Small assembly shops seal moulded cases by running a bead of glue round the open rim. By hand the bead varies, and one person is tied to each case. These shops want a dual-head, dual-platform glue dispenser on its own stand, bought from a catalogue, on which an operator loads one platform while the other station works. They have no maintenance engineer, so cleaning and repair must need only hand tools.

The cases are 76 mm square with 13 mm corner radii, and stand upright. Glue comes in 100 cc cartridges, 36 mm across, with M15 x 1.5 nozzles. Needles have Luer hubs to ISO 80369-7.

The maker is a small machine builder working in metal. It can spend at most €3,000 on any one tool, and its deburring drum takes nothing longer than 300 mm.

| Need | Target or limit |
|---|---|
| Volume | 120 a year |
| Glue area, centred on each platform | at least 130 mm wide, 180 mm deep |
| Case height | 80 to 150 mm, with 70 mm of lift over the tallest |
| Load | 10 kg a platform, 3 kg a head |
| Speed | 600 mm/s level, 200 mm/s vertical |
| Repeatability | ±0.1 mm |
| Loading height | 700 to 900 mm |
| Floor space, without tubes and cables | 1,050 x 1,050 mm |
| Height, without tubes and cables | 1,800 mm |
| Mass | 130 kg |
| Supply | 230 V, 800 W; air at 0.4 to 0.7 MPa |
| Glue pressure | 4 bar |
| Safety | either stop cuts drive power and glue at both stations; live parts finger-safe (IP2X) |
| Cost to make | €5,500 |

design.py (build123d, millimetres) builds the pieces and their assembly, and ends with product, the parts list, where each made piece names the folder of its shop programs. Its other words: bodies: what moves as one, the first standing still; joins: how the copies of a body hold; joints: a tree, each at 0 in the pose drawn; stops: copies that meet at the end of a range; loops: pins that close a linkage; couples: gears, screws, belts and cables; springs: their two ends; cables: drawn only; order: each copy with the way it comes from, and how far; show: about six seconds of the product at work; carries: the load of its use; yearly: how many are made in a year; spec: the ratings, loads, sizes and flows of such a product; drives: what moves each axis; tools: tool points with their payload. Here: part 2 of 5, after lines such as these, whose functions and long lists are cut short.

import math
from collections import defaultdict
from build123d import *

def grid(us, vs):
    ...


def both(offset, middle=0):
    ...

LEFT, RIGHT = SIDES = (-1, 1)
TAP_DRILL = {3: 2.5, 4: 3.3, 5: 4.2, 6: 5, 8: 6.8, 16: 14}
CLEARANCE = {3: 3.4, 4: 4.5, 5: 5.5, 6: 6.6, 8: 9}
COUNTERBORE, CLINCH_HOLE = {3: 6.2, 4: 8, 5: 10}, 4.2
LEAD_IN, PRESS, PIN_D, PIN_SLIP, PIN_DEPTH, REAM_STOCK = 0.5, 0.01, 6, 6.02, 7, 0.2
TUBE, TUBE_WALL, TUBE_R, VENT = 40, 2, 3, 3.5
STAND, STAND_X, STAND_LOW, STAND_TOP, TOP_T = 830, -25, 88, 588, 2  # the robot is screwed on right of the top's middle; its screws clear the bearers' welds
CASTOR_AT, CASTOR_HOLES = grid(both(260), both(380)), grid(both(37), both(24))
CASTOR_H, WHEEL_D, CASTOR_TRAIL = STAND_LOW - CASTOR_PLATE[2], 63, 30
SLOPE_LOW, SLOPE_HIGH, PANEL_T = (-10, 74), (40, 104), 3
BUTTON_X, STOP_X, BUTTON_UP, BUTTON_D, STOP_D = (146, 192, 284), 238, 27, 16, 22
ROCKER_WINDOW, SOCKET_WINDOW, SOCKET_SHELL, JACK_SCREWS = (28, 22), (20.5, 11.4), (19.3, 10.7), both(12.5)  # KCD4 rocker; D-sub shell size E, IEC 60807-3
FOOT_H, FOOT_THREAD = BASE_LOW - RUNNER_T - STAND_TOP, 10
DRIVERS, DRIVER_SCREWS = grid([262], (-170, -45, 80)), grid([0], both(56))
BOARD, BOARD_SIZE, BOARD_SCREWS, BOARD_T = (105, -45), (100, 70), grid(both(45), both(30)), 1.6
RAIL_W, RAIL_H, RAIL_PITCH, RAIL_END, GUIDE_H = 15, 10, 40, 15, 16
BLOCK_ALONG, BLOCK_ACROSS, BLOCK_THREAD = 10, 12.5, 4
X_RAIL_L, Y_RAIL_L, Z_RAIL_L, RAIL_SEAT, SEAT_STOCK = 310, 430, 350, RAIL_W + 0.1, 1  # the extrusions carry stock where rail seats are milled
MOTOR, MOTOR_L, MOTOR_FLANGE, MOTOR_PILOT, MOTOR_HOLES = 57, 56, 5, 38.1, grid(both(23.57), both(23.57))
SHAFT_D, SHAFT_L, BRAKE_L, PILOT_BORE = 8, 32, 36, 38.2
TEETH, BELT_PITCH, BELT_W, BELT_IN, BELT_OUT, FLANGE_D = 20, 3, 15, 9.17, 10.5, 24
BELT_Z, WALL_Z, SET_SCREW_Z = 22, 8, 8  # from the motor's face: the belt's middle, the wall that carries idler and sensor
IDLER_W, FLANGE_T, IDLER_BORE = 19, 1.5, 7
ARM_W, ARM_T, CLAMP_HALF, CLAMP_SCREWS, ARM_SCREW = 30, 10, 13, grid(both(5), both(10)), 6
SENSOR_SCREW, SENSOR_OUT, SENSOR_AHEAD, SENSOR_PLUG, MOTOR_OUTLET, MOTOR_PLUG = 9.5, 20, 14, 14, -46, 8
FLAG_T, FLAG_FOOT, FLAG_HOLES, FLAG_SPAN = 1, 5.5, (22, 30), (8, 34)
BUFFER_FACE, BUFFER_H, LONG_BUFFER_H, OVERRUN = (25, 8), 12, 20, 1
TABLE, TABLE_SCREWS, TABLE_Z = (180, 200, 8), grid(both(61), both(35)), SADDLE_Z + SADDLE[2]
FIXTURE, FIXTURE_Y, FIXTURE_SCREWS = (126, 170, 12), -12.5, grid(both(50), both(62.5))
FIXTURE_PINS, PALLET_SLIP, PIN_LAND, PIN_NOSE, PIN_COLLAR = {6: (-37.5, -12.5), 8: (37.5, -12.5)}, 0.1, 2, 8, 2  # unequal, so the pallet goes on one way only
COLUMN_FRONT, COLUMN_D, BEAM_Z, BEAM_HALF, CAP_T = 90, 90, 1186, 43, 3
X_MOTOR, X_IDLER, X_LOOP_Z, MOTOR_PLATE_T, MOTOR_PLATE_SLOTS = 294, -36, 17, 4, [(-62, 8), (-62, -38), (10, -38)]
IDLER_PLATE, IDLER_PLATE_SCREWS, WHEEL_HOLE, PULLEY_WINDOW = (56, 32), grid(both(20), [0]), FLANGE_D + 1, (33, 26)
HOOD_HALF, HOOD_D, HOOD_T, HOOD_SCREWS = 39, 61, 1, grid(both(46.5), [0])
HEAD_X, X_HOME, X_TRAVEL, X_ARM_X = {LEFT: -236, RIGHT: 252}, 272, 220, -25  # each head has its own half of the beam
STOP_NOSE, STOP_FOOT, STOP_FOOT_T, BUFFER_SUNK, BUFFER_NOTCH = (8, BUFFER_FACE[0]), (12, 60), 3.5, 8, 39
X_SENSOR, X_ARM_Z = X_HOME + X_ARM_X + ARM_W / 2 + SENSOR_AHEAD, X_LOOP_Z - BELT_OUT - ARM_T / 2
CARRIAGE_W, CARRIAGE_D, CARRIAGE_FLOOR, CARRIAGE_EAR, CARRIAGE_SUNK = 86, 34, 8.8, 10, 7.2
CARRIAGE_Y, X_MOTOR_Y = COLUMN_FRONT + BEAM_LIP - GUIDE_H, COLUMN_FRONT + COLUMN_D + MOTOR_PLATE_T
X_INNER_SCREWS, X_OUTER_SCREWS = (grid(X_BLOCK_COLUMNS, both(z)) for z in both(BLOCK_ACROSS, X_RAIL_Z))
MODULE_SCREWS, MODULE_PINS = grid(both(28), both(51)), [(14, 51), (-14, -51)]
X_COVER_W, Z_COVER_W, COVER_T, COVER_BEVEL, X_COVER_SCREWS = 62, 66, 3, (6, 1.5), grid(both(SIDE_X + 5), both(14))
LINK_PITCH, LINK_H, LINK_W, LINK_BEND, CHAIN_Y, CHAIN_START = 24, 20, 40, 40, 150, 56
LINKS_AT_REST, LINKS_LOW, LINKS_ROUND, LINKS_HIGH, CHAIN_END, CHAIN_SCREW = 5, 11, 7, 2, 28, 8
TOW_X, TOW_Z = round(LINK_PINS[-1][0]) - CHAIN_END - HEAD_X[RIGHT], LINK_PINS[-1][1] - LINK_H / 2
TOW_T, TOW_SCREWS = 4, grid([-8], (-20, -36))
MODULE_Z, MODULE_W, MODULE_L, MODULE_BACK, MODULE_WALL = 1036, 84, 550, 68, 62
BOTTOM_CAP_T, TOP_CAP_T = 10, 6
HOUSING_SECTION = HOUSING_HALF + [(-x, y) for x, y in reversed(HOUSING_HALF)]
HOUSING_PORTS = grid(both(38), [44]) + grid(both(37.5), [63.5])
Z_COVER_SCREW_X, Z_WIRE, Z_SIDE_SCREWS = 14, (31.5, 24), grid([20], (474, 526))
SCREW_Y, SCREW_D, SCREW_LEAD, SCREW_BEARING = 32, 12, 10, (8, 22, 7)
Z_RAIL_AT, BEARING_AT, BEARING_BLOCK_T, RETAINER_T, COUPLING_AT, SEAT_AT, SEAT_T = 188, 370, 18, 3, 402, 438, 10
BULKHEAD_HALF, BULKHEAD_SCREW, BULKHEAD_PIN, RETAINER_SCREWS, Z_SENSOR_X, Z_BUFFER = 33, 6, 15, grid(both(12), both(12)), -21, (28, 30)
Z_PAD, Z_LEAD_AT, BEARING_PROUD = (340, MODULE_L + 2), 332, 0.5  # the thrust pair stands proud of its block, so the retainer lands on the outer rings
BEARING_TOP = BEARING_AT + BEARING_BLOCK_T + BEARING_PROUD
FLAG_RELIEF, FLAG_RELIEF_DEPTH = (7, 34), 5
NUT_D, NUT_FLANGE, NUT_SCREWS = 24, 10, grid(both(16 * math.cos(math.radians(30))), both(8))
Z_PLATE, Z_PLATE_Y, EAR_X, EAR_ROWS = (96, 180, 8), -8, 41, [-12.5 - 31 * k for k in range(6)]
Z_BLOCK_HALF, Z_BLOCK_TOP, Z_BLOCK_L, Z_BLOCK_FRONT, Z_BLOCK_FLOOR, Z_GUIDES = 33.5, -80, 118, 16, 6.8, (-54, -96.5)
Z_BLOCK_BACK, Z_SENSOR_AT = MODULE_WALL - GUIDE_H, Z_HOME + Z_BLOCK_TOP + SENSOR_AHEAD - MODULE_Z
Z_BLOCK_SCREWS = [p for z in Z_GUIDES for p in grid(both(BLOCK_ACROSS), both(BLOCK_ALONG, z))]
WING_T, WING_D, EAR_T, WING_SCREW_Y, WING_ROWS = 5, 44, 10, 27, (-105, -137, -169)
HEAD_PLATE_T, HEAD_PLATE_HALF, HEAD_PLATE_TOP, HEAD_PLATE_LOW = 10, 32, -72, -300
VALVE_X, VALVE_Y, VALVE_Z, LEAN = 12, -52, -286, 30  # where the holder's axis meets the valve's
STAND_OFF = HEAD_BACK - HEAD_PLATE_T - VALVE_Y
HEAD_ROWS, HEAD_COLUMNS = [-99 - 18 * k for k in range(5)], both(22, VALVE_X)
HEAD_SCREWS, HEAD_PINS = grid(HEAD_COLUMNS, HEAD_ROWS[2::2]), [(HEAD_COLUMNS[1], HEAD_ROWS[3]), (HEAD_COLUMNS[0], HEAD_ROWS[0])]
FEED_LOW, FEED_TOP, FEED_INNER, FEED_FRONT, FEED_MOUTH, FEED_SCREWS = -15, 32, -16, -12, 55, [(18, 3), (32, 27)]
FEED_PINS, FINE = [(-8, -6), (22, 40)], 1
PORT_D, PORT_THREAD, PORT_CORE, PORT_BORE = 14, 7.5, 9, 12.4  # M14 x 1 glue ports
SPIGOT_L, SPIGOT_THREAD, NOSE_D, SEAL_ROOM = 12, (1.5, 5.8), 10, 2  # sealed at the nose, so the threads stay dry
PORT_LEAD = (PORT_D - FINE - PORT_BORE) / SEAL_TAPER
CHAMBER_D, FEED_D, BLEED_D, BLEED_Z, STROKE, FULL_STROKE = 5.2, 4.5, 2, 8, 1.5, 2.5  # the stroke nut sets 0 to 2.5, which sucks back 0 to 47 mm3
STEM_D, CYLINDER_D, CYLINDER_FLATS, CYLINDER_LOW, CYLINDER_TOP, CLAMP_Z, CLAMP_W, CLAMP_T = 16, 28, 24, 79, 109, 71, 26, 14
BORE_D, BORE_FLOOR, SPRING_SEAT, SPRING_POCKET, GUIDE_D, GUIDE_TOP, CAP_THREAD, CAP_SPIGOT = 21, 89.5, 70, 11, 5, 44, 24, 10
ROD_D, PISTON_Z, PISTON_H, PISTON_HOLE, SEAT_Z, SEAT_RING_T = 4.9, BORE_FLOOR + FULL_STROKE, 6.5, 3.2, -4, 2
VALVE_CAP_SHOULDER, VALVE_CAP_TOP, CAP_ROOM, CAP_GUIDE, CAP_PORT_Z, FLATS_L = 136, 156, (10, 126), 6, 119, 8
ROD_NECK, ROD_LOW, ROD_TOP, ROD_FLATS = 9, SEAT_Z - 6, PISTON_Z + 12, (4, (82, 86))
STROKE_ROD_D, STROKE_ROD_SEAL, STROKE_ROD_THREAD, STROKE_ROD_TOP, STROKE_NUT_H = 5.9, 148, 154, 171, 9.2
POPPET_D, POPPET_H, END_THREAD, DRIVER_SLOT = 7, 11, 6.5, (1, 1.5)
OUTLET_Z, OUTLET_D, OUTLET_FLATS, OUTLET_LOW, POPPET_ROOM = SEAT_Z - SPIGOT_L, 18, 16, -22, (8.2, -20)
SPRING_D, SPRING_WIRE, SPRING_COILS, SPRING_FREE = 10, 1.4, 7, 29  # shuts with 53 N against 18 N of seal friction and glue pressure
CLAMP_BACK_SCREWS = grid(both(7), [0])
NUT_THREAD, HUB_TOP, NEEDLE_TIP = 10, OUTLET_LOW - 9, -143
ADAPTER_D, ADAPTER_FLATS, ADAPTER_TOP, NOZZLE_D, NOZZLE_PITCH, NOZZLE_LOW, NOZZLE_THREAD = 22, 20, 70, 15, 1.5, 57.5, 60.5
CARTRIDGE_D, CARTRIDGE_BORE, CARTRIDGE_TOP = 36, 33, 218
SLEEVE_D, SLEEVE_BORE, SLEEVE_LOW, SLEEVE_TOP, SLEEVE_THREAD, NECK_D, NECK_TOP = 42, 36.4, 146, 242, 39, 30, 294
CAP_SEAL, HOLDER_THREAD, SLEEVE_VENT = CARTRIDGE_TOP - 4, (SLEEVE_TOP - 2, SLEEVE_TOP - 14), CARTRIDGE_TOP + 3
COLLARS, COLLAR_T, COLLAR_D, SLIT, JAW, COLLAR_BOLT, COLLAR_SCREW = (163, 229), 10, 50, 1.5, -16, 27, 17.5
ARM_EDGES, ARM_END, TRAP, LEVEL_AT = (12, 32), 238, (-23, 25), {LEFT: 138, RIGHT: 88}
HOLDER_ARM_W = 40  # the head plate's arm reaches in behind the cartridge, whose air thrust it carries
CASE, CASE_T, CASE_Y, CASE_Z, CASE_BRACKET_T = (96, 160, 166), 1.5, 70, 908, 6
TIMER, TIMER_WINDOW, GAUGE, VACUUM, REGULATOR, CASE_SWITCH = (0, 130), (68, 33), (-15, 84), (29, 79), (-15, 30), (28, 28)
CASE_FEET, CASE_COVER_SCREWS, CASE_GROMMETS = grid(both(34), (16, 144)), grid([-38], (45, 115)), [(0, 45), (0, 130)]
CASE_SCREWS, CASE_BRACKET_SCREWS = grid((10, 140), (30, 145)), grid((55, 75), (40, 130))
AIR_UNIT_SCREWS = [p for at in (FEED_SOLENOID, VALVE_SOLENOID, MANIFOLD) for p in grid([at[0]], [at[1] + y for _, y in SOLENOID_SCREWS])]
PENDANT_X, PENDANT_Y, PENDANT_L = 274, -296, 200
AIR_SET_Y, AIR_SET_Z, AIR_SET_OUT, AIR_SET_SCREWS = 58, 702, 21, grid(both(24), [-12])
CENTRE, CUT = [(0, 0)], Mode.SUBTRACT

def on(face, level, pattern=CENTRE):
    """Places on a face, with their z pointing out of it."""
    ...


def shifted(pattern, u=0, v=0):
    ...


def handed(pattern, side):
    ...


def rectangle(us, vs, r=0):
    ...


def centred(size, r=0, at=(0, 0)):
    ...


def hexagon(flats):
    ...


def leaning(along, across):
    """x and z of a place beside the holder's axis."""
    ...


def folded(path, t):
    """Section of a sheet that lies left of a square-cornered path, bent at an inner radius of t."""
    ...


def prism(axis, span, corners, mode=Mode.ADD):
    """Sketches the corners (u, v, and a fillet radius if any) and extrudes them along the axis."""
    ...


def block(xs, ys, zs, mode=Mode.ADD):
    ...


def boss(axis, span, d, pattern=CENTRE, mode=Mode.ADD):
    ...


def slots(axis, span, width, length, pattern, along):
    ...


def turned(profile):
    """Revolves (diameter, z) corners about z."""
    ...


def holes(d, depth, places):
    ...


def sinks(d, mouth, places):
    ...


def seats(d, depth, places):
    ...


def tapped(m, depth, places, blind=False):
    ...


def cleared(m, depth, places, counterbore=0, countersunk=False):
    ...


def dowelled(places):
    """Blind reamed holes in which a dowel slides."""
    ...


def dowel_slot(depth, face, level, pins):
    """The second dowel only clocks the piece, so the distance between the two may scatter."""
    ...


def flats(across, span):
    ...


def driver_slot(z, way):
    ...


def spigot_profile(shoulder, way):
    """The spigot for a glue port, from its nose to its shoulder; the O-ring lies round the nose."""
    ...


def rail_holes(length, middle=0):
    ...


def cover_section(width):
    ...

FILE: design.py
def make_x_motor_plate():
    with BuildPart() as plate:
        prism("Y", (-MOTOR_PLATE_T, 0), rectangle((-73, 53), (-45, 29), 3))
        holes(PILOT_BORE + 0.1, MOTOR_PLATE_T, on("+Y", 0))  # NEMA 23 face
        tapped(4, MOTOR_PLATE_T, on("+Y", 0, MOTOR_HOLES))
        tapped(3, MOTOR_PLATE_T, on("+Y", 0, HOOD_SCREWS))
        slots("Y", (-MOTOR_PLATE_T, 0), CLEARANCE[4], 11, MOTOR_PLATE_SLOTS, "X")  # the belt is tensioned along these
    return plate.part


def make_x_idler_plate():
    with BuildPart() as plate:  # carries the idler in through the beam's back
        prism("Z", (0, MOTOR_PLATE_T), centred(IDLER_PLATE, 3))
        cleared(4, MOTOR_PLATE_T, on("-Z", 0, CENTRE + IDLER_PLATE_SCREWS))
    return plate.part


def make_motor_hood():
    with BuildPart() as hood:
        prism("Z", both(29), folded([(-52, 0), (-HOOD_HALF, 0), (-HOOD_HALF, HOOD_D), (HOOD_HALF, HOOD_D), (HOOD_HALF, 0), (52, 0)], HOOD_T))
        holes(3.8, HOOD_T, on("-Y", 0, HOOD_SCREWS))
    return hood.part


def make_x_carriage():
    half = [(0, 39), (CARRIAGE_EAR - CARRIAGE_D, 39), (CARRIAGE_EAR - CARRIAGE_D, 58), (-CARRIAGE_D, 58), (-CARRIAGE_D, 31.6), (-CARRIAGE_FLOOR, 31.6)]
    with BuildPart() as carriage:  # its legs pass above and below the cover
        prism("X", both(CARRIAGE_W / 2), half + [(y, -z) for y, z in reversed(half)])
        cleared(3, CARRIAGE_FLOOR, on("+Y", 0, X_INNER_SCREWS))
        cleared(3, CARRIAGE_D, on("-Y", -CARRIAGE_D, X_OUTER_SCREWS), counterbore=CARRIAGE_SUNK)
        cleared(4, CARRIAGE_FLOOR, on("+Y", 0, grid(both(ARM_SCREW, X_ARM_X), [X_ARM_Z])))
        cleared(5, CARRIAGE_EAR, on("-Y", -CARRIAGE_D, MODULE_SCREWS))
        seats(PIN_D, CARRIAGE_EAR, on("-Y", -CARRIAGE_D, MODULE_PINS))
        for s in SIDES:  # each notch locates a buffer and leaves it room to bulge
            x = s * (CARRIAGE_W / 2 - BUFFER_SUNK)
            prism("Y", (-CARRIAGE_FLOOR, 0), rectangle((x, x + s * 20), both(BUFFER_NOTCH / 2), 7), CUT)
    return carriage.part


def make_x_belt_arm():
    belt = X_MOTOR_Y - BELT_Z - CARRIAGE_Y
    with BuildPart() as arm:
        block(both(ARM_W / 2), (0, belt + CLAMP_HALF), both(ARM_T / 2))
        tapped(4, 10, on("-Y", 0, grid(both(ARM_SCREW), [0])), blind=True)
        tapped(3, ARM_T, on("+Z", ARM_T / 2, shifted(CLAMP_SCREWS, 0, belt)))
        tapped(3, 5, on("+X", ARM_W / 2, [(belt + BELT_Z - WALL_Z - h, X_LOOP_Z - SENSOR_OUT + FLAG_FOOT - X_ARM_Z) for h in FLAG_HOLES]), blind=True)
    return arm.part


def make_chain_bracket():
    reach = CHAIN_Y - MODULE_BACK
    with BuildPart() as bracket:
        prism("X", both(17), folded([(reach + LINK_W / 2 + 2, 0), (0, 0), (0, -44)], TOW_T))
        cleared(4, TOW_T, on("-Y", 0, TOW_SCREWS))
        tapped(4, TOW_T, on("+Z", 0, grid([0], both(CHAIN_SCREW, reach))))
    return bracket.part


# ---- Z module
BULKHEADS, END_SEAT = (BEARING_AT + BEARING_BLOCK_T / 2, SEAT_AT + SEAT_T / 2), SCREW_BEARING[1] - PRESS
Z_PAD_OUTLINE = rectangle(both(BULKHEAD_HALF + 1), Z_PAD, 7)
MODULE_OUTLINE = rectangle(both(MODULE_W / 2), (COVER_T, MODULE_BACK), 1)


def make_z_housing():
    span, wall = (BOTTOM_CAP_T, MODULE_L - TOP_CAP_T), MODULE_BACK - MODULE_WALL + SEAT_STOCK
    with BuildPart() as housing:
        prism("Z", span, HOUSING_SECTION)
        block(both(RAIL_SEAT / 2), (MODULE_WALL - SEAT_STOCK, MODULE_WALL), span, CUT)  # the rail's groove and the bulkheads' pad lie in one milled plane
        prism("Y", (MODULE_WALL - SEAT_STOCK, MODULE_WALL), Z_PAD_OUTLINE, CUT)
        boss("Z", span, TAP_DRILL[4], HOUSING_PORTS, CUT)
        tapped(4, 13, on("-Z", span[0], HOUSING_PORTS) + on("+Z", span[1], HOUSING_PORTS))
        tapped(3, wall, on("+Y", MODULE_BACK, grid([0], rail_holes(Z_RAIL_L, Z_RAIL_AT)) + grid(both(SENSOR_SCREW, Z_SENSOR_X), [Z_SENSOR_AT])))
        tapped(5, wall, on("+Y", MODULE_BACK, shifted(MODULE_SCREWS, 0, BEAM_Z - MODULE_Z)))
        seats(PIN_SLIP, wall, on("+Y", MODULE_BACK, shifted(MODULE_PINS, 0, BEAM_Z - MODULE_Z)))
        tapped(4, wall, on("+Y", MODULE_BACK, shifted(TOW_SCREWS, TOW_X, TOW_Z - MODULE_Z)))
        cleared(4, wall, on("+Y", MODULE_BACK, grid(both(BULKHEAD_SCREW), BULKHEADS)))
        seats(PIN_D, wall, on("+Y", MODULE_BACK, grid(both(BULKHEAD_PIN), BULKHEADS)))
        tapped(3, 3, on("-X", -MODULE_W / 2, Z_SIDE_SCREWS))  # fixing points for hose clips
        holes(7.5, wall, on("+Y", MODULE_BACK, [(Z_SENSOR_X, Z_LEAD_AT)]))  # the sensor's lead
    return housing.part


def make_z_cover():
    with BuildPart() as cover:
        prism("Z", (0, MODULE_L), cover_section(Z_COVER_W))
        cleared(3, COVER_T, on("-Y", 0, grid(both(Z_COVER_SCREW_X), (BOTTOM_CAP_T / 2, MODULE_L - TOP_CAP_T / 2))))
    return cover.part


def make_z_bottom_cap():
    with BuildPart() as cap:
        prism("Z", (0, BOTTOM_CAP_T), MODULE_OUTLINE)
        prism("Z", (BOTTOM_CAP_T, BOTTOM_CAP_T + 2.5), rectangle(both(RAIL_SEAT / 2 - 0.02), (MODULE_WALL - 6, MODULE_WALL)))  # tongue in the rail's groove
        seats(END_SEAT, SCREW_BEARING[2], on("+Z", BOTTOM_CAP_T, [(0, SCREW_Y)]))  # 608 bearing
        holes(18, SCREW_BEARING[2] + 1.5, on("+Z", BOTTOM_CAP_T, [(0, SCREW_Y)]))
        cleared(4, BOTTOM_CAP_T, on("-Z", 0, HOUSING_PORTS))
        tapped(3, 5, on("+Z", BOTTOM_CAP_T, [Z_BUFFER]), blind=True)
        tapped(3, 6, on("-Y", COVER_T, grid(both(Z_COVER_SCREW_X), [BOTTOM_CAP_T / 2])), blind=True)
    return cap.part


def make_z_top_cap():
    with BuildPart() as cap:
        prism("Z", (0, TOP_CAP_T), MODULE_OUTLINE)
        cleared(4, TOP_CAP_T, on("-Z", 0, HOUSING_PORTS))
        seats(7.5, TOP_CAP_T, on("+Z", TOP_CAP_T, [Z_WIRE]))
        tapped(3, 6, on("-Y", COVER_T, grid(both(Z_COVER_SCREW_X), [TOP_CAP_T / 2])), blind=True)
    return cap.part


def make_bearing_block():
    back = MODULE_WALL - SCREW_Y
    with BuildPart() as housing:
        prism("Z", (0, BEARING_BLOCK_T), rectangle(both(BULKHEAD_HALF), (-18, back), 2))
        seats(SCREW_BEARING[1], 2 * SCREW_BEARING[2] - BEARING_PROUD, on("+Z", BEARING_BLOCK_T))
        holes(18, BEARING_BLOCK_T, on("-Z", 0))
        tapped(3, 8, on("+Z", BEARING_BLOCK_T, RETAINER_SCREWS), blind=True)
        tapped(3, 5, on("-Z", 0, shifted([Z_BUFFER], 0, -SCREW_Y)), blind=True)
        slots("Z", (0, FLAG_RELIEF_DEPTH), *FLAG_RELIEF, [(Z_SENSOR_X, back - sum(FLAG_SPAN) / 2)], "Y")  # takes the home flag as the buffer gives
        tapped(4, 11, on("+Y", back, grid(both(BULKHEAD_SCREW), [BEARING_BLOCK_T / 2])), blind=True)
        dowelled(on("+Y", back, grid(both(BULKHEAD_PIN), [BEARING_BLOCK_T / 2])))
    return housing.part


def make_bearing_retainer():
    with BuildPart() as retainer:
        prism("Z", (0, RETAINER_T), centred((34, 34), 3))
        holes(18, RETAINER_T, on("-Z", 0))
        cleared(3, RETAINER_T, on("-Z", 0, RETAINER_SCREWS))
    return retainer.part


def make_z_motor_seat():
    back = MODULE_WALL - SCREW_Y
    with BuildPart() as seat:
        prism("Z", (0, SEAT_T), rectangle(both(BULKHEAD_HALF), (-MOTOR / 2, back), 2))
        seats(PILOT_BORE, 2, on("+Z", SEAT_T))  # NEMA 23 face
        holes(24, SEAT_T, on("-Z", 0))
        tapped(4, SEAT_T, on("-Z", 0, MOTOR_HOLES))
        tapped(4, 11, on("+Y", back, grid(both(BULKHEAD_SCREW), [SEAT_T / 2])), blind=True)
        dowelled(on("+Y", back, grid(both(BULKHEAD_PIN), [SEAT_T / 2])))
    return seat.part


def make_z_block():
    with BuildPart() as slide:
        block(both(Z_BLOCK_HALF), (Z_BLOCK_FRONT, Z_BLOCK_BACK), (-Z_BLOCK_L, 0))
        prism("Y", (Z_BLOCK_FRONT, Z_BLOCK_BACK - Z_BLOCK_FLOOR), rectangle(both(20), (-Z_BLOCK_L - 10, -32), 7), CUT)
        cleared(3, Z_BLOCK_FLOOR, on("+Y", Z_BLOCK_BACK, Z_BLOCK_SCREWS))
        seats(NUT_D, 32, on("+Z", 0, [(0, SCREW_Y)]))
        holes(SCREW_D + 2, 33, on("+Z", 0, [(0, SCREW_Y)]))
        tapped(4, 11, on("+Z", 0, shifted(NUT_SCREWS, 0, SCREW_Y)), blind=True)
        tapped(3, 5, on("+Z", 0, [(Z_SENSOR_X - FLAG_FOOT, MODULE_WALL - h) for h in FLAG_HOLES]), blind=True)
        for face, x in zip(("-X", "+X"), both(Z_BLOCK_HALF)):
            tapped(4, 8, on(face, x, [(WING_SCREW_Y, z - Z_BLOCK_TOP) for z in WING_ROWS]), blind=True)
    return slide.part


def make_z_wing():
    half, ear = Z_PLATE[1] / 2, Z_PLATE[0] / 2 - Z_BLOCK_HALF
    with BuildPart() as wing:  # drilled alike from both ends, so that it serves on either side
        prism("Z", both(half), [(0, 0), (ear, 0), (ear, EAR_T), (WING_T, EAR_T), (WING_T, WING_D), (0, WING_D)])
        cleared(4, WING_T, on("+X", WING_T, [(WING_SCREW_Y - Z_PLATE_Y, s * (z + half)) for s in SIDES for z in WING_ROWS]), countersunk=True)
        tapped(4, EAR_T, on("-Y", 0, [(EAR_X - Z_BLOCK_HALF, z + half) for z in EAR_ROWS]))
    return wing.part


# ---- Head
def z_plate(side):
    (w, h, t), pins = Z_PLATE, handed(HEAD_PINS, side)
    with BuildPart() as plate:
        prism("Y", (-t, 0), rectangle(both(w / 2), (-h, 0), 2))
        cleared(4, t, on("-Y", -t, grid(both(EAR_X), EAR_ROWS[:4])), counterbore=4.5)
        tapped(5, t, on("-Y", -t, handed(HEAD_SCREWS + [(-4, -66)], side)))
        seats(PIN_SLIP, t, on("-Y", -t, pins[:1]))  # hole and slot for the head plate's dowels
        dowel_slot(t, "-Y", -t, pins)
    return plate.part


def make_left_z_plate():
    return z_plate(LEFT)


def make_right_z_plate():
    return z_plate(RIGHT)


def make_head_plate():
    top, low, half, lean = HEAD_PLATE_TOP - VALVE_Z, HEAD_PLATE_LOW - VALVE_Z, HEAD_PLATE_HALF, math.radians(LEAN)
    inner, outer = ARM_EDGES[1] - HOLDER_ARM_W, ARM_EDGES[1]
    crotch = (half * math.cos(lean) - inner) / math.sin(lean)
    heel = (outer + low * math.sin(lean)) / math.cos(lean)
    face = ("+Y", HEAD_PLATE_T / 2)
    with BuildPart() as plate:
        prism("Y", both(HEAD_PLATE_T / 2), [(-half, top, 2), (half, top, 2), (half, crotch, 5), *[(*leaning(ARM_END, n), 2) for n in (inner, outer)], (heel, low, 5), (-half, low, 2)])
        cleared(5, HEAD_PLATE_T, on(*face, shifted([p for p in grid(HEAD_COLUMNS, HEAD_ROWS) if p not in HEAD_PINS], -VALVE_X, -VALVE_Z)))
        holes(PIN_D, HEAD_PLATE_T, on(*face, shifted(HEAD_PINS, -VALVE_X, -VALVE_Z) + FEED_PINS))
        cleared(4, HEAD_PLATE_T, on(*face, shifted(CLAMP_BACK_SCREWS, 0, CLAMP_Z) + [leaning(s, COLLAR_SCREW) for s in COLLARS]))
        tapped(4, HEAD_PLATE_T, on(*face, FEED_SCREWS + [leaning(s, COLLAR_BOLT) for s in COLLARS]))
    return plate.part


def glue_ports(side, low=OUTLET_Z):
    """The ports of barrel, outlet and adapter, each at its spigot's shoulder."""
    return on("+Z", FEED_TOP) + on("-Z", low) + [Rot(0, side * LEAN, 0) * Pos(0, 0, FEED_MOUTH)]


def feed_block(side):
    inward, ports, pins = "-X" if side > 0 else "+X", glue_ports(side), handed(FEED_PINS, side)
    peak = leaning(FEED_MOUTH, -15)
    with BuildPart() as body:
        prism("Y", (FEED_FRONT, STAND_OFF), handed([(FEED_INNER, FEED_LOW), (17, FEED_LOW), leaning(FEED_MOUTH, 22), peak, (peak[0], FEED_TOP, 6.2), (FEED_INNER, FEED_TOP)], side))
        holes(PORT_D, PORT_THREAD, ports)
        sinks(PORT_D, PORT_D + 2 * LEAD_IN, glue_ports(side, FEED_LOW))
        holes(PORT_D - FINE, PORT_CORE, ports)
        with Locations(*[port * Pos(0, 0, -PORT_CORE - PORT_LEAD / 2) for port in ports]):
            Cone(PORT_BORE / 2, (PORT_D - FINE) / 2, PORT_LEAD, mode=CUT)
        holes(PORT_BORE, SPIGOT_L + 0.2, ports)
        holes(PORT_BORE, SEAT_Z + SEAT_RING_T - FEED_LOW, on("-Z", FEED_LOW))
        holes(CHAMBER_D, FEED_TOP - FEED_LOW, on("+Z", FEED_TOP))
        holes(FEED_D, FEED_MOUTH - 2, ports[2:])
        tapped(4, 7, on(inward, side * FEED_INNER, [(0, BLEED_Z)]), blind=True)
        holes(BLEED_D, -FEED_INNER, on(inward, side * FEED_INNER, [(0, BLEED_Z)]))
        cleared(4, STAND_OFF - FEED_FRONT, on("+Y", STAND_OFF, handed(FEED_SCREWS, side)))
        dowelled(on("+Y", STAND_OFF, pins[:1]))
        dowel_slot(PIN_DEPTH, "+Y", STAND_OFF, pins)
    return body.part


def make_left_feed_block():
    return feed_block(LEFT)


def make_right_feed_block():
    return feed_block(RIGHT)


def make_valve_clamp():
    with BuildPart() as clamp:
        prism("Z", both(CLAMP_T / 2), rectangle(both(CLAMP_W / 2), (-CLAMP_W / 2, STAND_OFF), 2))
        seats(STEM_D, CLAMP_T, on("+Z", CLAMP_T / 2))
        tapped(4, CLAMP_W / 2, on("-X", -CLAMP_W / 2))
        tapped(4, 12, on("+Y", STAND_OFF, CLAMP_BACK_SCREWS), blind=True)
    return clamp.part


ROD_SEAL, CAP_LOW, CAP_THREAD_SPAN = (7.3, FEED_TOP - SPIGOT_L + 1.9), CYLINDER_TOP - CAP_SPIGOT, (CYLINDER_TOP - SEAL_ROOM, CYLINDER_TOP - 8.5)
BARREL_FLATS, CAP_FLATS = (CYLINDER_FLATS, (CYLINDER_LOW, CYLINDER_LOW + FLATS_L)), (CYLINDER_FLATS, (VALVE_CAP_SHOULDER - FLATS_L, VALVE_CAP_SHOULDER))
BARREL = [*spigot_profile(FEED_TOP, -1), (STEM_D - 0.1, FEED_TOP), (STEM_D - 0.1, CYLINDER_LOW), (CYLINDER_D - 2, CYLINDER_LOW), (CYLINDER_D, CYLINDER_LOW + 1),
          (CYLINDER_D, CYLINDER_TOP), (CAP_THREAD + 1.4, CYLINDER_TOP), (CAP_THREAD + 0.8, CYLINDER_TOP - 0.3), (CAP_THREAD + 0.8, CAP_THREAD_SPAN[0]),
          *grid([CAP_THREAD], CAP_THREAD_SPAN), *grid([CAP_THREAD - FINE], (CAP_THREAD_SPAN[1], CAP_LOW - 0.2)), (BORE_D, CAP_LOW - 1.2),
          (BORE_D, BORE_FLOOR), (SPRING_POCKET, BORE_FLOOR), (SPRING_POCKET, SPRING_SEAT), (6, SPRING_SEAT), (6, GUIDE_TOP), (GUIDE_D, GUIDE_TOP - 0.2),
          (GUIDE_D, ROD_SEAL[1]), ROD_SEAL, (ROD_SEAL[0], FEED_TOP - SPIGOT_L)]


def make_valve_barrel():
    with BuildPart() as barrel:
        turned(BARREL)
        flats(*BARREL_FLATS)
        holes(BLEED_D, CYLINDER_D / 2, on("+Y", CYLINDER_D / 2, [(0, CYLINDER_LOW + 5)]))  # vents the spring's room
    return barrel.part


def make_valve_cap():
    relief, crest = CAP_THREAD_SPAN[0], CAP_THREAD_SPAN[1] + 1
    with BuildPart() as cap:  # its O-ring lies in the thread's relief
        turned([(CAP_ROOM[0], CAP_LOW), (CAP_THREAD - 1.8, CAP_LOW), (CAP_THREAD - 1.2, CAP_LOW + 0.3), (CAP_THREAD - 1.2, crest - 0.6), (CAP_THREAD, crest), (CAP_THREAD, relief),
                (CAP_THREAD - 1.6, relief), (CAP_THREAD - 1.6, CYLINDER_TOP), (CYLINDER_D, CYLINDER_TOP), (CYLINDER_D, VALVE_CAP_SHOULDER - 1), (CYLINDER_D - 2, VALVE_CAP_SHOULDER),
                (STEM_D, VALVE_CAP_SHOULDER), (STEM_D, VALVE_CAP_TOP - 1), (STEM_D - 2, VALVE_CAP_TOP), (CAP_GUIDE, VALVE_CAP_TOP), (CAP_GUIDE, CAP_ROOM[1] + 0.7), CAP_ROOM])
        flats(*CAP_FLATS)
        tapped(5, CYLINDER_D / 2, on("-Y", -CYLINDER_D / 2, [(0, CAP_PORT_Z)]))  # M5 air port
    return cap.part


def make_valve_piston():
    d, groove = BORE_D - 0.1, BORE_D - 2.6
    with BuildPart() as piston:
        turned([(0, 0), (d - 0.8, 0), (d, 0.4), (d, 2), (groove, 2), (groove, 4), (d, 4), (d, PISTON_H), (0, PISTON_H)])
        holes(PISTON_HOLE, PISTON_H, on("-Z", 0))
    return piston.part

def make_valve_rod():
    low, top = ROD_LOW, ROD_TOP
    with BuildPart() as rod:  # glue passes its neck; M3 at both ends
        turned([(0, low), (2.3, low), (3, low + 0.35), (3, SEAT_Z - 1), (2.3, SEAT_Z - 1), (2.3, SEAT_Z), (3.8, SEAT_Z), (3.8, ROD_NECK), (ROD_D, ROD_NECK + 1), (ROD_D, PISTON_Z),
                (2.3, PISTON_Z), (2.3, PISTON_Z + 1.4), (3, PISTON_Z + 1.4), (3, top - 0.35), (2.3, top), (0, top)])
        flats(*ROD_FLATS)
    return rod.part


def make_stroke_rod():
    d, low, top, groove = STROKE_ROD_D, PISTON_Z + PISTON_H, STROKE_ROD_TOP, both(SEAL_ROOM / 2, STROKE_ROD_SEAL)
    with BuildPart() as rod:  # clamps the piston and carries the stroke nut; its slot holds the rod while the poppet is turned
        turned([(0, low), (d, low), (d, groove[0]), *grid([CAP_GUIDE - 2.5], groove), (d, groove[1]), (d, STROKE_ROD_THREAD - 3), (4, STROKE_ROD_THREAD - 2),
                (4, top - 0.4), (3.2, top), (0, top)])
        tapped(3, END_THREAD, on("-Z", low), blind=True)
        driver_slot(top, -1)
    return rod.part


def make_valve_spring():
    with BuildPart() as spring:
        turned(rectangle((SPRING_D - 2 * SPRING_WIRE, SPRING_D), (0, PISTON_Z - SPRING_SEAT)))
    return spring.part


def make_poppet():
    with BuildPart() as poppet:  # tightened against the rod's shoulder
        turned([(0, -POPPET_H), (POPPET_D - 1, -POPPET_H), (POPPET_D, LEAD_IN - POPPET_H), (POPPET_D, 0), (0, 0)])
        tapped(3, END_THREAD, on("+Z", 0), blind=True)
        driver_slot(-POPPET_H, 1)
    return poppet.part


def make_valve_seat():
    with BuildPart() as seat:  # the wear part, clamped by the outlet's nose
        turned(rectangle((CHAMBER_D, PORT_BORE - 0.1), (0, SEAT_RING_T)))
    return seat.part


def make_valve_outlet():
    low = OUTLET_LOW
    with BuildPart() as outlet:  # ends in a 6 % Luer cone, ISO 80369-7
        turned([(POPPET_ROOM[0], SEAT_Z), *spigot_profile(OUTLET_Z, 1), (OUTLET_D, OUTLET_Z), (OUTLET_D, low), (8.4, low), (8.4, low - 2), (NUT_THREAD, low - 2), (NUT_THREAD, low - 7.4),
                (8.8, low - 8), (4.45, low - 8), (4, low - 15.5), (2.2, low - 15.5), (2.2, POPPET_ROOM[1]), POPPET_ROOM])
        flats(OUTLET_FLATS, (OUTLET_LOW, OUTLET_Z))
    return outlet.part


NUT_HOLE = 6.9  # passes the 6.73 hub of ISO 80369-7 and catches its 7.8 lugs


def make_needle_nut():
    low, top, floor = HUB_TOP - 3.5, OUTLET_LOW - 1, HUB_TOP - 1.5
    with BuildPart() as nut:
        turned([(NUT_HOLE, low), (11, low), (13, low + 1), (13, top), (NUT_THREAD, top), (NUT_THREAD, HUB_TOP + 0.2), (NUT_THREAD - FINE, HUB_TOP + 0.2),
                (NUT_THREAD - FINE, floor), (NUT_HOLE, floor)])
    return nut.part


def make_cartridge_adapter():
    core = NOZZLE_D - NOZZLE_PITCH
    with BuildPart() as adapter:  # stays in the feed block; the cartridge's M15 x 1.5 nozzle seals on its floor
        turned([(FEED_D, FEED_MOUTH - SPIGOT_L), *spigot_profile(FEED_MOUTH, -1), (ADAPTER_D, FEED_MOUTH), (ADAPTER_D, ADAPTER_TOP - 1), (ADAPTER_D - 2, ADAPTER_TOP),
                (NOZZLE_D, ADAPTER_TOP), (NOZZLE_D, NOZZLE_THREAD), (core, NOZZLE_THREAD), (core, NOZZLE_LOW), (FEED_D, NOZZLE_LOW)])
        flats(ADAPTER_FLATS, (FEED_MOUTH, FEED_MOUTH + FLATS_L))
    return adapter.part


def make_holder_sleeve():
    d, end = SLEEVE_D - 0.05, HOLDER_THREAD[1] - 1
    with BuildPart() as sleeve:
        turned([(SLEEVE_BORE, SLEEVE_LOW), (d - 1, SLEEVE_LOW), (d, SLEEVE_LOW + LEAD_IN), (d, SLEEVE_TOP), (SLEEVE_THREAD + 0.8, SLEEVE_TOP), (SLEEVE_THREAD + 0.2, SLEEVE_TOP - 0.3),
                (SLEEVE_THREAD + 0.2, HOLDER_THREAD[0]), (SLEEVE_THREAD, HOLDER_THREAD[0]), (SLEEVE_THREAD, end), (SLEEVE_THREAD - FINE, end), (SLEEVE_THREAD - FINE, end - 2),
                (SLEEVE_BORE, end - 3)])
        holes(VENT, SLEEVE_D / 2, on("+Y", SLEEVE_D / 2, [(0, SLEEVE_VENT)]))
    return sleeve.part


def make_holder_cap():
    plug, groove, low, (relief, end) = CARTRIDGE_BORE - 0.2, both(SEAL_ROOM / 2, CAP_SEAL), CAP_SEAL - 4, HOLDER_THREAD
    with BuildPart() as cap:  # its plug seals in the cartridge's mouth
        turned([(0, low), (plug - 1, low), (plug, low + 1), (plug, groove[0]), *grid([CARTRIDGE_BORE - 2.4], groove), (plug, groove[1]), (plug, end - 0.6),
                (SLEEVE_THREAD - 1.2, end - 0.6), (SLEEVE_THREAD, end), (SLEEVE_THREAD, relief), (SLEEVE_THREAD - 1.6, relief), (SLEEVE_THREAD - 1.6, SLEEVE_TOP),
                (SLEEVE_D, SLEEVE_TOP), (SLEEVE_D, SLEEVE_TOP + 5), (SLEEVE_D - 2, SLEEVE_TOP + 6),
                (NECK_D, SLEEVE_TOP + 6), (NECK_D, NECK_TOP - 1), (NECK_D - 2, NECK_TOP), (0, NECK_TOP)])
        holes(20, NECK_TOP - 16 - low, on("-Z", low))
        holes(TAP_DRILL[5], 20, on("+Z", NECK_TOP))
        tapped(5, 8, on("+Z", NECK_TOP))  # M5 air port
    return cap.part


def make_holder_collar(slit=True):
    with BuildPart() as collar:
        with BuildSketch() as outline:
            Circle(COLLAR_D / 2)
            with Locations((sum(ARM_EDGES) / 2, (JAW + STAND_OFF) / 2)):
                Rectangle(ARM_EDGES[1] - ARM_EDGES[0], STAND_OFF - JAW)
            with Locations(TRAP):
                Circle(11)
            fillet([v for v in outline.vertices() if abs(Vector(v).length - COLLAR_D / 2) < 0.01], 2.2)
        extrude(amount=COLLAR_T / 2, both=True)
        seats(SLEEVE_D, COLLAR_T, on("+Z", COLLAR_T / 2))
        sinks(SLEEVE_D, SLEEVE_D + 2 * LEAD_IN, on("-Z", -COLLAR_T / 2))
        holes(14.2, COLLAR_T, on("+Z", COLLAR_T / 2, [TRAP]))
        cleared(4, STAND_OFF - JAW, on("+Y", STAND_OFF, [(COLLAR_BOLT, 0)]))
        tapped(4, 7, on("+Y", STAND_OFF, [(COLLAR_SCREW, 0)]), blind=True)
        if slit:
            block((0, ARM_EDGES[1]), both(SLIT / 2), both(COLLAR_T / 2), CUT)
    return collar.part


# ---- Dispense controller
def make_controller_chassis():
    x, d, low, high, gap = CASE[0] / 2, CASE[1], CASE_T, CASE[2] - CASE_T, 0.3
    with BuildPart() as chassis:  # front, left side and back
        prism("Z", (low + gap, high - gap), folded([(x - CASE_T - gap, d), (-x, d), (-x, 0), (x - CASE_T - gap, 0)], CASE_T))
        fillet(chassis.edges().filter_by(Axis.Y).group_by(Axis.X)[-1], 2)
        for z in (low, high):  # bend reliefs
            block((-x, CASE_T - x), (30, d - 30), both(4, z), CUT)
        prism("Y", (32, d - 32), folded([(16 - x, high), (-x, high), (-x, low), (16 - x, low)], CASE_T))
        holes(CLINCH_HOLE, CASE_T, on("+Z", high, CASE_COVER_SCREWS) + on("-Z", low, CASE_COVER_SCREWS) + on("-X", -x, CASE_SCREWS))
        prism("Y", (0, CASE_T), centred(TIMER_WINDOW, 0, TIMER), CUT)  # DIN 43700 cut-out, 72 x 36
        prism("Y", (0, CASE_T), centred((19.2, 13), 0, CASE_SWITCH), CUT)
        for size, at in ((BUTTON_D, GAUGE), (10, VACUUM), (STOP_D, REGULATOR)):
            holes(size + 0.3, CASE_T, on("-Y", 0, [at]))
        holes(20, CASE_T, on("+Y", d, CASE_GROMMETS))
    return chassis.part


def make_controller_cover():
    x, d, h = CASE[0] / 2, CASE[1], CASE[2]
    with BuildPart() as cover:  # bottom, right side and top
        prism("Y", (0, d), folded([(-x, 0), (x, 0), (x, h), (-x, h)], CASE_T))
        holes(3.8, CASE_T, on("+Z", h, CASE_COVER_SCREWS) + on("-Z", 0, CASE_COVER_SCREWS))
        cleared(3, CASE_T, on("-Z", 0, AIR_UNIT_SCREWS))
        holes(CLINCH_HOLE, CASE_T, on("+X", x, CASE_SCREWS))
    return cover.part


def make_controller_bracket():
    face = ("+X", CASE_BRACKET_T / 2)
    with BuildPart() as bracket:
        prism("X", both(CASE_BRACKET_T / 2), rectangle((1, CASE[1] - 10), (0, CASE[2] - 6), 3))
        cleared(3, CASE_BRACKET_T, on(*face, CASE_SCREWS))
        cleared(4, CASE_BRACKET_T, on(*face, CASE_BRACKET_SCREWS[::3]) + on("-X", -face[1], CASE_BRACKET_SCREWS[1:3]), countersunk=True)  # a pair for each hand
    return bracket.part


def make_interface_board():
    with BuildPart() as board:
        prism("Z", (0, BOARD_T), centred(BOARD_SIZE))
        holes(3.2, BOARD_T, on("-Z", 0, BOARD_SCREWS))
    return board.part


# ---- Standard parts
SCREW_HEADS = {"ISO4762": {3: (5.5, 3, 2.5), 4: (7, 4, 3), 5: (8.5, 5, 4), 6: (10, 6, 5), 8: (13, 8, 6)},
               "ISO7380": {3: (5.7, 1.65, 2), 4: (7.6, 2.2, 2.5)},
               "ISO10642": {4: (8.96, 0, 2.5), 5: (11.2, 0, 3)}, "ISO4026": {4: (4, 0, 2)}}
SCREW_KINDS = {"Cap": "ISO4762", "Button": "ISO7380", "Countersunk": "ISO10642", "Set": "ISO4026"}


def screw_size(name):
    return tuple(int(n) for n in name.rpartition("M")[2].split("x"))


def make_screw(name):
    standard, (m, length) = SCREW_KINDS[name.split()[0]], screw_size(name)
    d, h, key = SCREW_HEADS[standard][m]
    head = {"ISO4762": [(m, 0), (d, 0), (d, 0.9 * h), (0.9 * d, h)], "ISO7380": [(m, 0), (d, 0), (d, 0.15 * h), (0.9 * d, 0.4 * h), (0.45 * d, h)],
            "ISO10642": [(m, (m - d) / 2), (d, 0)], "ISO4026": [(m, 0)]}[standard]
    with BuildPart() as screw:
        turned([(0, -length), (0.78 * m, -length), (m, 0.11 * m - length), *head, (0, h)])
        prism("Z", (h - 0.35 * m, h), hexagon(key), CUT)
    return screw.part


def make_low_head_bolt():
    with BuildPart() as bolt:  # low enough for the drag chain to roll over it
        turned([(0, -16), (6.3, -16), (8, -15), (8, 0), (13, 0), (13, 1.5), (0, 1.5)])
        prism("Z", (-2.5, 1.5), hexagon(4), CUT)
    return bolt.part


def make_nut(m, across, h):
    with BuildPart() as nut:
        prism("Z", (0, h), hexagon(across))
        boss("Z", (0, h), m, mode=CUT)
    return nut.part


def make_ring(bore, d, h):
    with BuildPart() as ring:
        turned([(bore, 0), (d, 0), (d, h), (bore, h)])
    return ring.part


def make_race(bearing, outer):
    bore, d, h = bearing
    between = bore + 0.32 * (d - bore)
    return make_ring(between + 0.1, d, h) if outer else make_ring(bore, between, h)


def make_dowel(d, length):
    with BuildPart() as pin:
        turned([(0, 0), (0.8 * d, 0), (d, 0.1 * d), (d, length - 0.1 * d), (0.8 * d, length), (0, length)])
    return pin.part


def make_locating_pin(d):
    land, r = TABLE[2] + FIXTURE[2] + PIN_LAND, d / 2 + PRESS
    with BuildPart() as pin:  # the short land and the bullet nose let a tilted pallet settle
        with BuildSketch(Plane.XZ):
            with BuildLine():
                Polyline((r / 4, land + PIN_NOSE), (0, land + PIN_NOSE), (0, 0), (r - LEAD_IN, 0), (r, LEAD_IN), (r, land))
                TangentArc((r, land), (r / 4, land + PIN_NOSE), tangent=(-1, 5))
            make_face()
        revolve(axis=Axis.Z)
        boss("Z", (TABLE[2], TABLE[2] + PIN_COLLAR), d + 3)
    return pin.part


def make_o_ring(bore, cord=1.5):
    with BuildPart() as ring:
        Torus((bore + cord) / 2, cord / 2)
    return ring.part


def make_stepped(*steps, bore=0):
    """A round bought part from (diameter, from, to) steps."""
    with BuildPart() as part:
        for d, *span in steps:
            boss("Z", span, d)
        if bore:
            boss("Z", (steps[0][1], steps[-1][2]), bore, mode=CUT)
    return part.part


def make_buffer():
    with BuildPart() as buffer:
        prism("Z", (0, BUFFER_H), centred(BUFFER_FACE))
    return buffer.part


def make_cable_bush(d, wall):
    return make_stepped((d + 0.3, -wall, 0), (d + 1.6, 0, 1), bore=d - 1.6)


def make_rubber_foot():
    with BuildPart() as foot:  # its stud holds in the robot, its thread takes the screw from the stand
        boss("Z", (-14, 0), 8)
        boss("Z", (0, FOOT_H), 40)
        tapped(8, FOOT_THREAD, on("+Z", FOOT_H))
    return foot.part


def make_levelling_foot():
    with BuildPart() as foot:
        turned([(0, 0), (70, 0), (70, 7), (64, 13), (44, 22), (24, 25), (16, 25), (16, STAND_LOW + 30), (0, STAND_LOW + 30)])
        prism("Z", (25, 35), hexagon(19))
    return foot.part


def make_castor_fork():
    axle = (CASTOR_TRAIL, WHEEL_D / 2 - CASTOR_H)
    with BuildPart() as fork:
        prism("Z", (-2.5, 0), centred((92, 64), 6))
        boss("Z", (-13, -2.5), 56)
        prism("Y", both(16.5), [(-27, -13), (34, -13), (axle[0] + 13, axle[1] - 11, 10), (axle[0] - 8, axle[1] - 11, 10), (-27, -20)])
        block((-30, 60), both(14.2), (-80, -15.5), CUT)
        prism("Y", both(13), [(30, -13), (52, -13), (78, -24), (78, -26.5), (52, -15.5), (30, -15.5)])  # brake pedal
        boss("Y", both(18.5), 10, [axle])
        cleared(6, 2.5, on("+Z", 0, CASTOR_HOLES))
    return fork.part


def make_castor_wheel():
    half = [(10.2, 14), (22, 14), (24, 8), (WHEEL_D - 21, 8), (WHEEL_D - 17, 13.5), (WHEEL_D - 6, 13.5), (WHEEL_D, 9)]
    with BuildPart() as wheel:
        turned(half + [(d, -z) for d, z in reversed(half)])
    return wheel.part


def make_rail(length):
    with BuildPart() as rail:
        block(both(length / 2), both(RAIL_W / 2), (0, RAIL_H))
        boss("X", both(length / 2), 2.4, grid(both(RAIL_W / 2), [7]), CUT)
        holes(3.5, RAIL_H, on("+Z", RAIL_H, grid(rail_holes(length), [0])))
        holes(6, 4.5, on("+Z", RAIL_H, grid(rail_holes(length), [0])))
    return rail.part


def make_guide_block():
    with BuildPart() as guide:
        block(both(21), both(16), (4, GUIDE_H - 0.5))
        block(both(13.3), both(16), (4, GUIDE_H))
        block(both(21), both(RAIL_W / 2 + 0.03), (0, RAIL_H + 0.1), CUT)
        boss("X", both(21), 2.34, grid(both(RAIL_W / 2), [7]))  # the rows of balls
        tapped(3, BLOCK_THREAD, on("+Z", GUIDE_H, grid(both(BLOCK_ALONG), both(BLOCK_ACROSS))))
    return guide.part


def make_motor(brake=0):
    a, b = MOTOR / 2, 18.5
    waist = [(s * x, s * y) for s in SIDES for x, y in [(b, -a), (b, -b - 1), (b + 1, -b), (a, -b), (a, b), (b + 1, b), (b, b + 1), (b, a)]]
    with BuildPart() as motor:
        prism("Z", (-MOTOR_FLANGE, 0), centred((MOTOR, MOTOR), 4))
        prism("Z", (-MOTOR_L, -MOTOR_FLANGE), waist)
        boss("Z", (0, 1.6), MOTOR_PILOT)
        if brake:
            boss("Z", (-MOTOR_L - brake, -MOTOR_L), 54)
        block((a, a + (5 if brake else 2)), both(11), both(6, MOTOR_OUTLET))  # socket
        holes(4.6, MOTOR_FLANGE, on("+Z", 0, MOTOR_HOLES))
        boss("Z", (-46.1, -9.9), 35.4, mode=CUT)
        boss("Z", (-54.5 - 0.8 * brake, 1.6), SHAFT_D + 0.06, mode=CUT)
    return motor.part


def make_rotor(brake=0):
    with BuildPart() as rotor:
        turned([(0, -54 - 0.8 * brake), (SHAFT_D, -54 - 0.8 * brake), (SHAFT_D, SHAFT_L - LEAD_IN), (SHAFT_D - 1, SHAFT_L), (0, SHAFT_L)])
        boss("Z", (-46, -10), 35)
        block((-SHAFT_D, 0.5 - SHAFT_D / 2), both(4), (4, SHAFT_L), CUT)
    return rotor.part


def make_plug(width, height, length):
    with BuildPart() as housing:  # a keyed crimp housing with its latch; the contacts go in after the cable is drawn through
        prism("Z", (0, length), centred((width, height), 0.5))
        block(both(1.5), (height / 2, height / 2 + 1), (0, length - 2))
    return housing.part


def toothed_wheel():
    """The teeth, with a flange on the wall's side."""
    low, high = both(IDLER_W / 2 - FLANGE_T, BELT_Z)
    boss("Z", (low, high), 2 * BELT_IN)
    with Locations((0, 0, BELT_Z)), PolarLocations(BELT_IN - 0.25, TEETH):
        Cylinder(0.95, high - low, mode=CUT)
    boss("Z", (low - FLANGE_T, low), FLANGE_D)


def make_pulley():
    hub, nose = 4, BELT_Z + IDLER_W / 2 - FLANGE_T
    with BuildPart() as pulley:  # its free end has a nose and no flange, so it enters the belt's loop endwise
        toothed_wheel()
        boss("Z", (hub, BELT_Z - IDLER_W / 2), 2 * BELT_IN)
        turned([(0, nose), (15.6, nose), (12, nose + 3), (0, nose + 3)])
        seats(SHAFT_D, SHAFT_L, on("-Z", hub))
        tapped(4, BELT_IN, on("-X", -BELT_IN, [(0, SET_SCREW_Z)]))
    return pulley.part


def make_idler():
    top = BELT_Z + IDLER_W / 2
    with BuildPart() as idler:
        toothed_wheel()
        boss("Z", (top - FLANGE_T, top), FLANGE_D)
        holes(IDLER_BORE + 2.3, IDLER_W, on("+Z", top))
    return idler.part


def make_belt(span):
    with BuildPart() as belt:  # its teeth are left out
        with BuildSketch():
            SlotCenterToCenter(span, 2 * BELT_OUT)
            SlotCenterToCenter(span, 2 * BELT_IN, mode=CUT)
        extrude(amount=BELT_W / 2, both=True)
    return belt.part


def make_belt_clamp():
    back = BELT_OUT - BELT_IN
    with BuildPart() as clamp:
        block(both(10), both(CLAMP_HALF), (0, 5))
        block(both(10), both(BELT_W / 2 + 0.1), (0, back), CUT)
        boss("Y", both(BELT_W / 2 + 0.1), 1.9, grid([BELT_PITCH * (k - 2.5) for k in range(6)], [back + 0.25]), CUT)
        cleared(3, 5, on("-Z", 0, CLAMP_SCREWS))
    return clamp.part


def make_home_sensor():
    with BuildPart() as sensor:
        prism("Z", (0, 3), centred((7, 25.4), 3))
        block(both(3.5), both(6.5), (3, 15))
        block(both(3.5), both(2.5), (6, 15), CUT)
        cleared(3, 3, on("-Z", 0, grid([0], both(SENSOR_SCREW))))
    return sensor.part


def make_ball_screw():
    shoulder, bore = BEARING_TOP - 2 * SCREW_BEARING[2], SCREW_BEARING[0]
    with BuildPart() as screw:
        turned([(0, 2.5), (bore - 1, 2.5), (bore, 3), (bore, 11), (SCREW_D, 11), (SCREW_D, shoulder), (bore, shoulder), (bore, COUPLING_AT - 3),
                (6, COUPLING_AT - 3), (6, COUPLING_AT + 10.5), (5, COUPLING_AT + 11), (0, COUPLING_AT + 11)])
    return screw.part


def make_ball_nut():
    with BuildPart() as nut:
        boss("Z", (0, NUT_FLANGE), 40)
        block(both(20), both(15), (0, NUT_FLANGE), Mode.INTERSECT)
        boss("Z", (-30, 0), NUT_D - 0.04)
        boss("Z", (-30, NUT_FLANGE), SCREW_D + 0.1, mode=CUT)
        cleared(4, NUT_FLANGE, on("+Z", NUT_FLANGE, NUT_SCREWS))
    return nut.part


def make_locknut():
    with BuildPart() as nut:
        boss("Z", (0, 1.5), 11.5)
        prism("Z", (1.5, 6.5), hexagon(14))
        boss("Z", (0, 6.5), SCREW_BEARING[0], mode=CUT)
    return nut.part


def make_coupling():
    return make_stepped((20, 0, 11), (17, 11, 14), (20, 14, 26), bore=6) - make_stepped((SHAFT_D, 12.5, 26))


def inner_cheeks(reach):
    for s in SIDES:
        prism("Y", (s * 15, s * 17.3), rectangle((0, reach), both(LINK_H / 2)))
        boss("Y", (s * 15, s * 17.3), LINK_H)
        boss("Y", (s * 17.3, s * 19.8), 6)


def outer_cheeks(pin, reach):
    for s in SIDES:
        prism("Y", (s * 17.5, s * LINK_W / 2), rectangle((pin - reach, pin), both(LINK_H / 2)))
        boss("Y", (s * 17.5, s * LINK_W / 2), LINK_H, [(pin, 0)])
        prism("Y", (s * 15, s * LINK_W / 2), rectangle((pin - reach, pin - 10.5), both(LINK_H / 2)))
        boss("Y", (s * 17.5, s * LINK_W / 2), 6.2, [(pin, 0)], CUT)


def make_chain_link():
    with BuildPart() as link:
        for s in SIDES:
            block((6, LINK_PITCH - 6), both(14.8), (s * 7.5, s * LINK_H / 2))
            block((6, 13.5), both(15), (s * 7.5, s * LINK_H / 2))
        inner_cheeks(13.5)
        outer_cheeks(LINK_PITCH, 13.5)
    return link.part


def chain_end(way):
    tip, floor = way * (CHAIN_END + 8), way * LINK_H / 2
    with BuildPart() as end:
        prism("Y", both(LINK_W / 2), [(way * 10.5, floor), (tip, floor), (tip, floor / 3), (way * 15, -floor), (way * 10.5, -floor)])
        block((0, tip), both(15), (floor - way * 3, -floor), CUT)
        if way > 0:
            inner_cheeks(11)
        else:
            outer_cheeks(0, 13.5)
        boss("Z", both(LINK_H / 2), CLEARANCE[4], grid([way * CHAIN_END], both(CHAIN_SCREW)), CUT)
    return end.part


def snap_in(window, bezel, depth, panel):
    """Body and bezel of a panel unit, with a barb on a spring arm at each side."""
    x = window[0] / 2 - 0.1
    prism("Z", (-depth, 0), centred((2 * x, window[1] - 0.2), 2))
    prism("Z", (0, 2), centred(bezel, 1))
    for s in SIDES:
        prism("Y", both(3), handed([(x, -panel), (x + 0.6, -panel), (x, -panel - 4)], s))
        block((s * (x - 2), s * (x - 1)), both(window[1] / 2), (-depth + 2, -0.5), CUT)


def make_power_switch():
    with BuildPart() as switch:
        snap_in(ROCKER_WINDOW, (31, 25), 26, PANEL_T)
    return switch.part


def make_rocker():
    with BuildPart() as rocker:
        prism("Y", both(7), [(-10, 2), (10, 2), (10, 6.5), (0, 3.5), (-10, 3)])
    return rocker.part


def make_small_switch():
    with BuildPart() as switch:
        snap_in((19.2, 13), (21, 15), 17, CASE_T)
        prism("Y", both(5), [(-8.3, 2), (8.3, 2), (8.3, 5), (0, 3), (-8.3, 3)])
    return switch.part


def make_timer():
    with BuildPart() as timer:
        snap_in(TIMER_WINDOW, (72, 36), 70, CASE_T)
        for y in both(7):
            prism("Z", (1.5, 2), centred((34, 11), 1, (0, y)), CUT)
        boss("Z", (2, 2.8), 6, grid(both(27), both(8)))
    return timer.part


def make_push_button():
    with BuildPart() as button:
        turned([(0, -24), (13, -24), (13, -16), (BUTTON_D, -16), (BUTTON_D, 0), (18.5, 0), (18.5, 0.8), (16, 2), (12.6, 2), (12.6, 1), (12, 1), (12, 2.2), (0, 2.2)])
    return button.part


def make_mushroom():
    with BuildPart() as head:
        turned([(0, 14), (20, 14), (20, 19), (30, 19), (30, 27), (26, 30.5), (14, 32), (0, 32)])
    return head.part


def make_pendant_socket():
    with BuildPart() as socket:
        prism("Z", (-12, 0), centred(SOCKET_SHELL, 2))
        prism("Z", (0, 1), centred((31, 12.6), 1))
        prism("Z", (1, 7), centred((16.3, 7.9), 2.5))
        holes(3.2, 1, on("-Z", 0, grid(JACK_SCREWS, [0])))
    return socket.part


def make_pendant_plug():
    with BuildPart() as plug:
        prism("Y", both(7.5), [(-16.5, 0), (16.5, 0), (16.5, 12), (9, 14), (8, 30, 3), (-8, 30, 3), (-9, 14), (-16.5, 12)])
        boss("Z", (30, 38), 10)
        boss("Z", (12, 30), 5.5, grid(JACK_SCREWS, [0]))
        prism("Z", (0, 4), centred((16.3, 7.9), 2.5), CUT)
        holes(6, 3, on("-Z", 0, grid(JACK_SCREWS, [0])))
    return plug.part


PENDANT_RISE = 3


def make_pendant():
    half = [(35, 0, 10), (35, 85, 30), (44, 115, 20), (44, PENDANT_L, 12)]
    with BuildPart() as pendant:
        prism("Z", (0, 40), half + handed(half[::-1], LEFT))
        with Locations(Pos(0, 0, 26) * Rot(PENDANT_RISE, 0, 0)):
            Box(100, 500, 30, align=(Align.CENTER, Align.CENTER, Align.MIN), mode=CUT)
            fillet(pendant.faces().sort_by(Axis.Z)[-1].edges(), 4)
            with Locations((0, 160, 0)):
                Box(64, 50, 2, mode=CUT)  # screen
        prism("Y", (-4, 0), centred((16.3, 7.9), 2.5, (0, 14)))
    return pendant.part


def make_keypad():
    with BuildPart() as keypad:
        prism("Z", (0, 0.5), rectangle(both(28), (14, 122), 3))
        with Locations((0, 68, 1)), GridLocations(13, 13, 4, 8):
            Box(10.5, 10, 1)
    return keypad.part


def make_pendant_hanger():
    with BuildPart() as hanger:
        prism("Z", (0, 7), [(-33, 0), (33, 0), (31, 42, 8), (-31, 42, 8)])
        prism("Z", (0, 7), rectangle(both(24), (6, 32), 5), CUT)
    return hanger.part


def make_gauge():
    with BuildPart() as gauge:
        turned([(0, -22), (BUTTON_D, -22), (BUTTON_D, 0), (40, 0), (40, 7), (38, 9), (35, 9), (35, 7), (0, 7)])
        prism("Z", (7, 7.8), [(-4, -2.5), (-2.5, -4), (10, 10)])
        with Locations((0, 0, 7)), PolarLocations(14.5, 11, -45, 297):
            Box(3.5, 0.7, 0.6, mode=CUT)
    return gauge.part


def make_knob_unit(thread, depth, d, h):
    with BuildPart() as unit:
        turned([(0, -depth), (thread, -depth), (thread, 0), (d + 2, 0), (d + 2, 4), (d, 4), (d, h - 2), (d - 4, h), (0, h)])
        with Locations((0, 0, h)), PolarLocations(d / 2 + 0.4, 12):
            Cylinder(d / 20, 2 * h - 12, mode=CUT)
    return unit.part


def make_air_set():
    with BuildPart() as body:
        prism("Z", (-20, 16), centred((36, 36), 7))
        block((-AIR_SET_OUT, -18), both(30), (-20, 8))
        turned([(0, 16), (26, 16), (26, 32), (24, 33), (23, 59), (19, 62), (0, 62)])
        boss("X", (18, 26), 12)
        boss("X", (26, 44), 38)
        boss("Y", both(28), 13, [(4, 4)])
        cleared(4, 3, on("-X", -AIR_SET_OUT, AIR_SET_SCREWS))
    return body.part


def make_air_bowl():
    with BuildPart() as bowl:
        turned([(0, -20), (27, -20), (26, -42), (20, -52), (8, -55), (8, -64), (0, -64)])
    return bowl.part


def make_cased_unit(size, m, screws):
    """A supply or a valve: a case with tapped holes below, a terminal step on its -x side, and vent grooves."""
    with BuildPart() as unit:
        prism("Z", (0, size[2]), centred(size))
        block((-size[0] / 2, 8 - size[0] / 2), both(size[1] / 2 - 4), (size[2] - 8, size[2]), CUT)
        if size[0] > 50:
            slots("Z", (size[2] - 1, size[2]), 3, size[1] - 30, grid(range(-18, 31, 8), [0]), "Y")
        tapped(m, 6, on("-Z", 0, screws))
    return unit.part


def make_driver():
    with BuildPart() as driver:
        prism("Z", (0, 3), centred((75.5, 118)))
        prism("Z", (3, 34), centred((75.5, 100)))
        for y in both(21):
            block((-46, -37), both(18, y), (8, 22))
        cleared(4, 3, on("-Z", 0, DRIVER_SCREWS))
    return driver.part
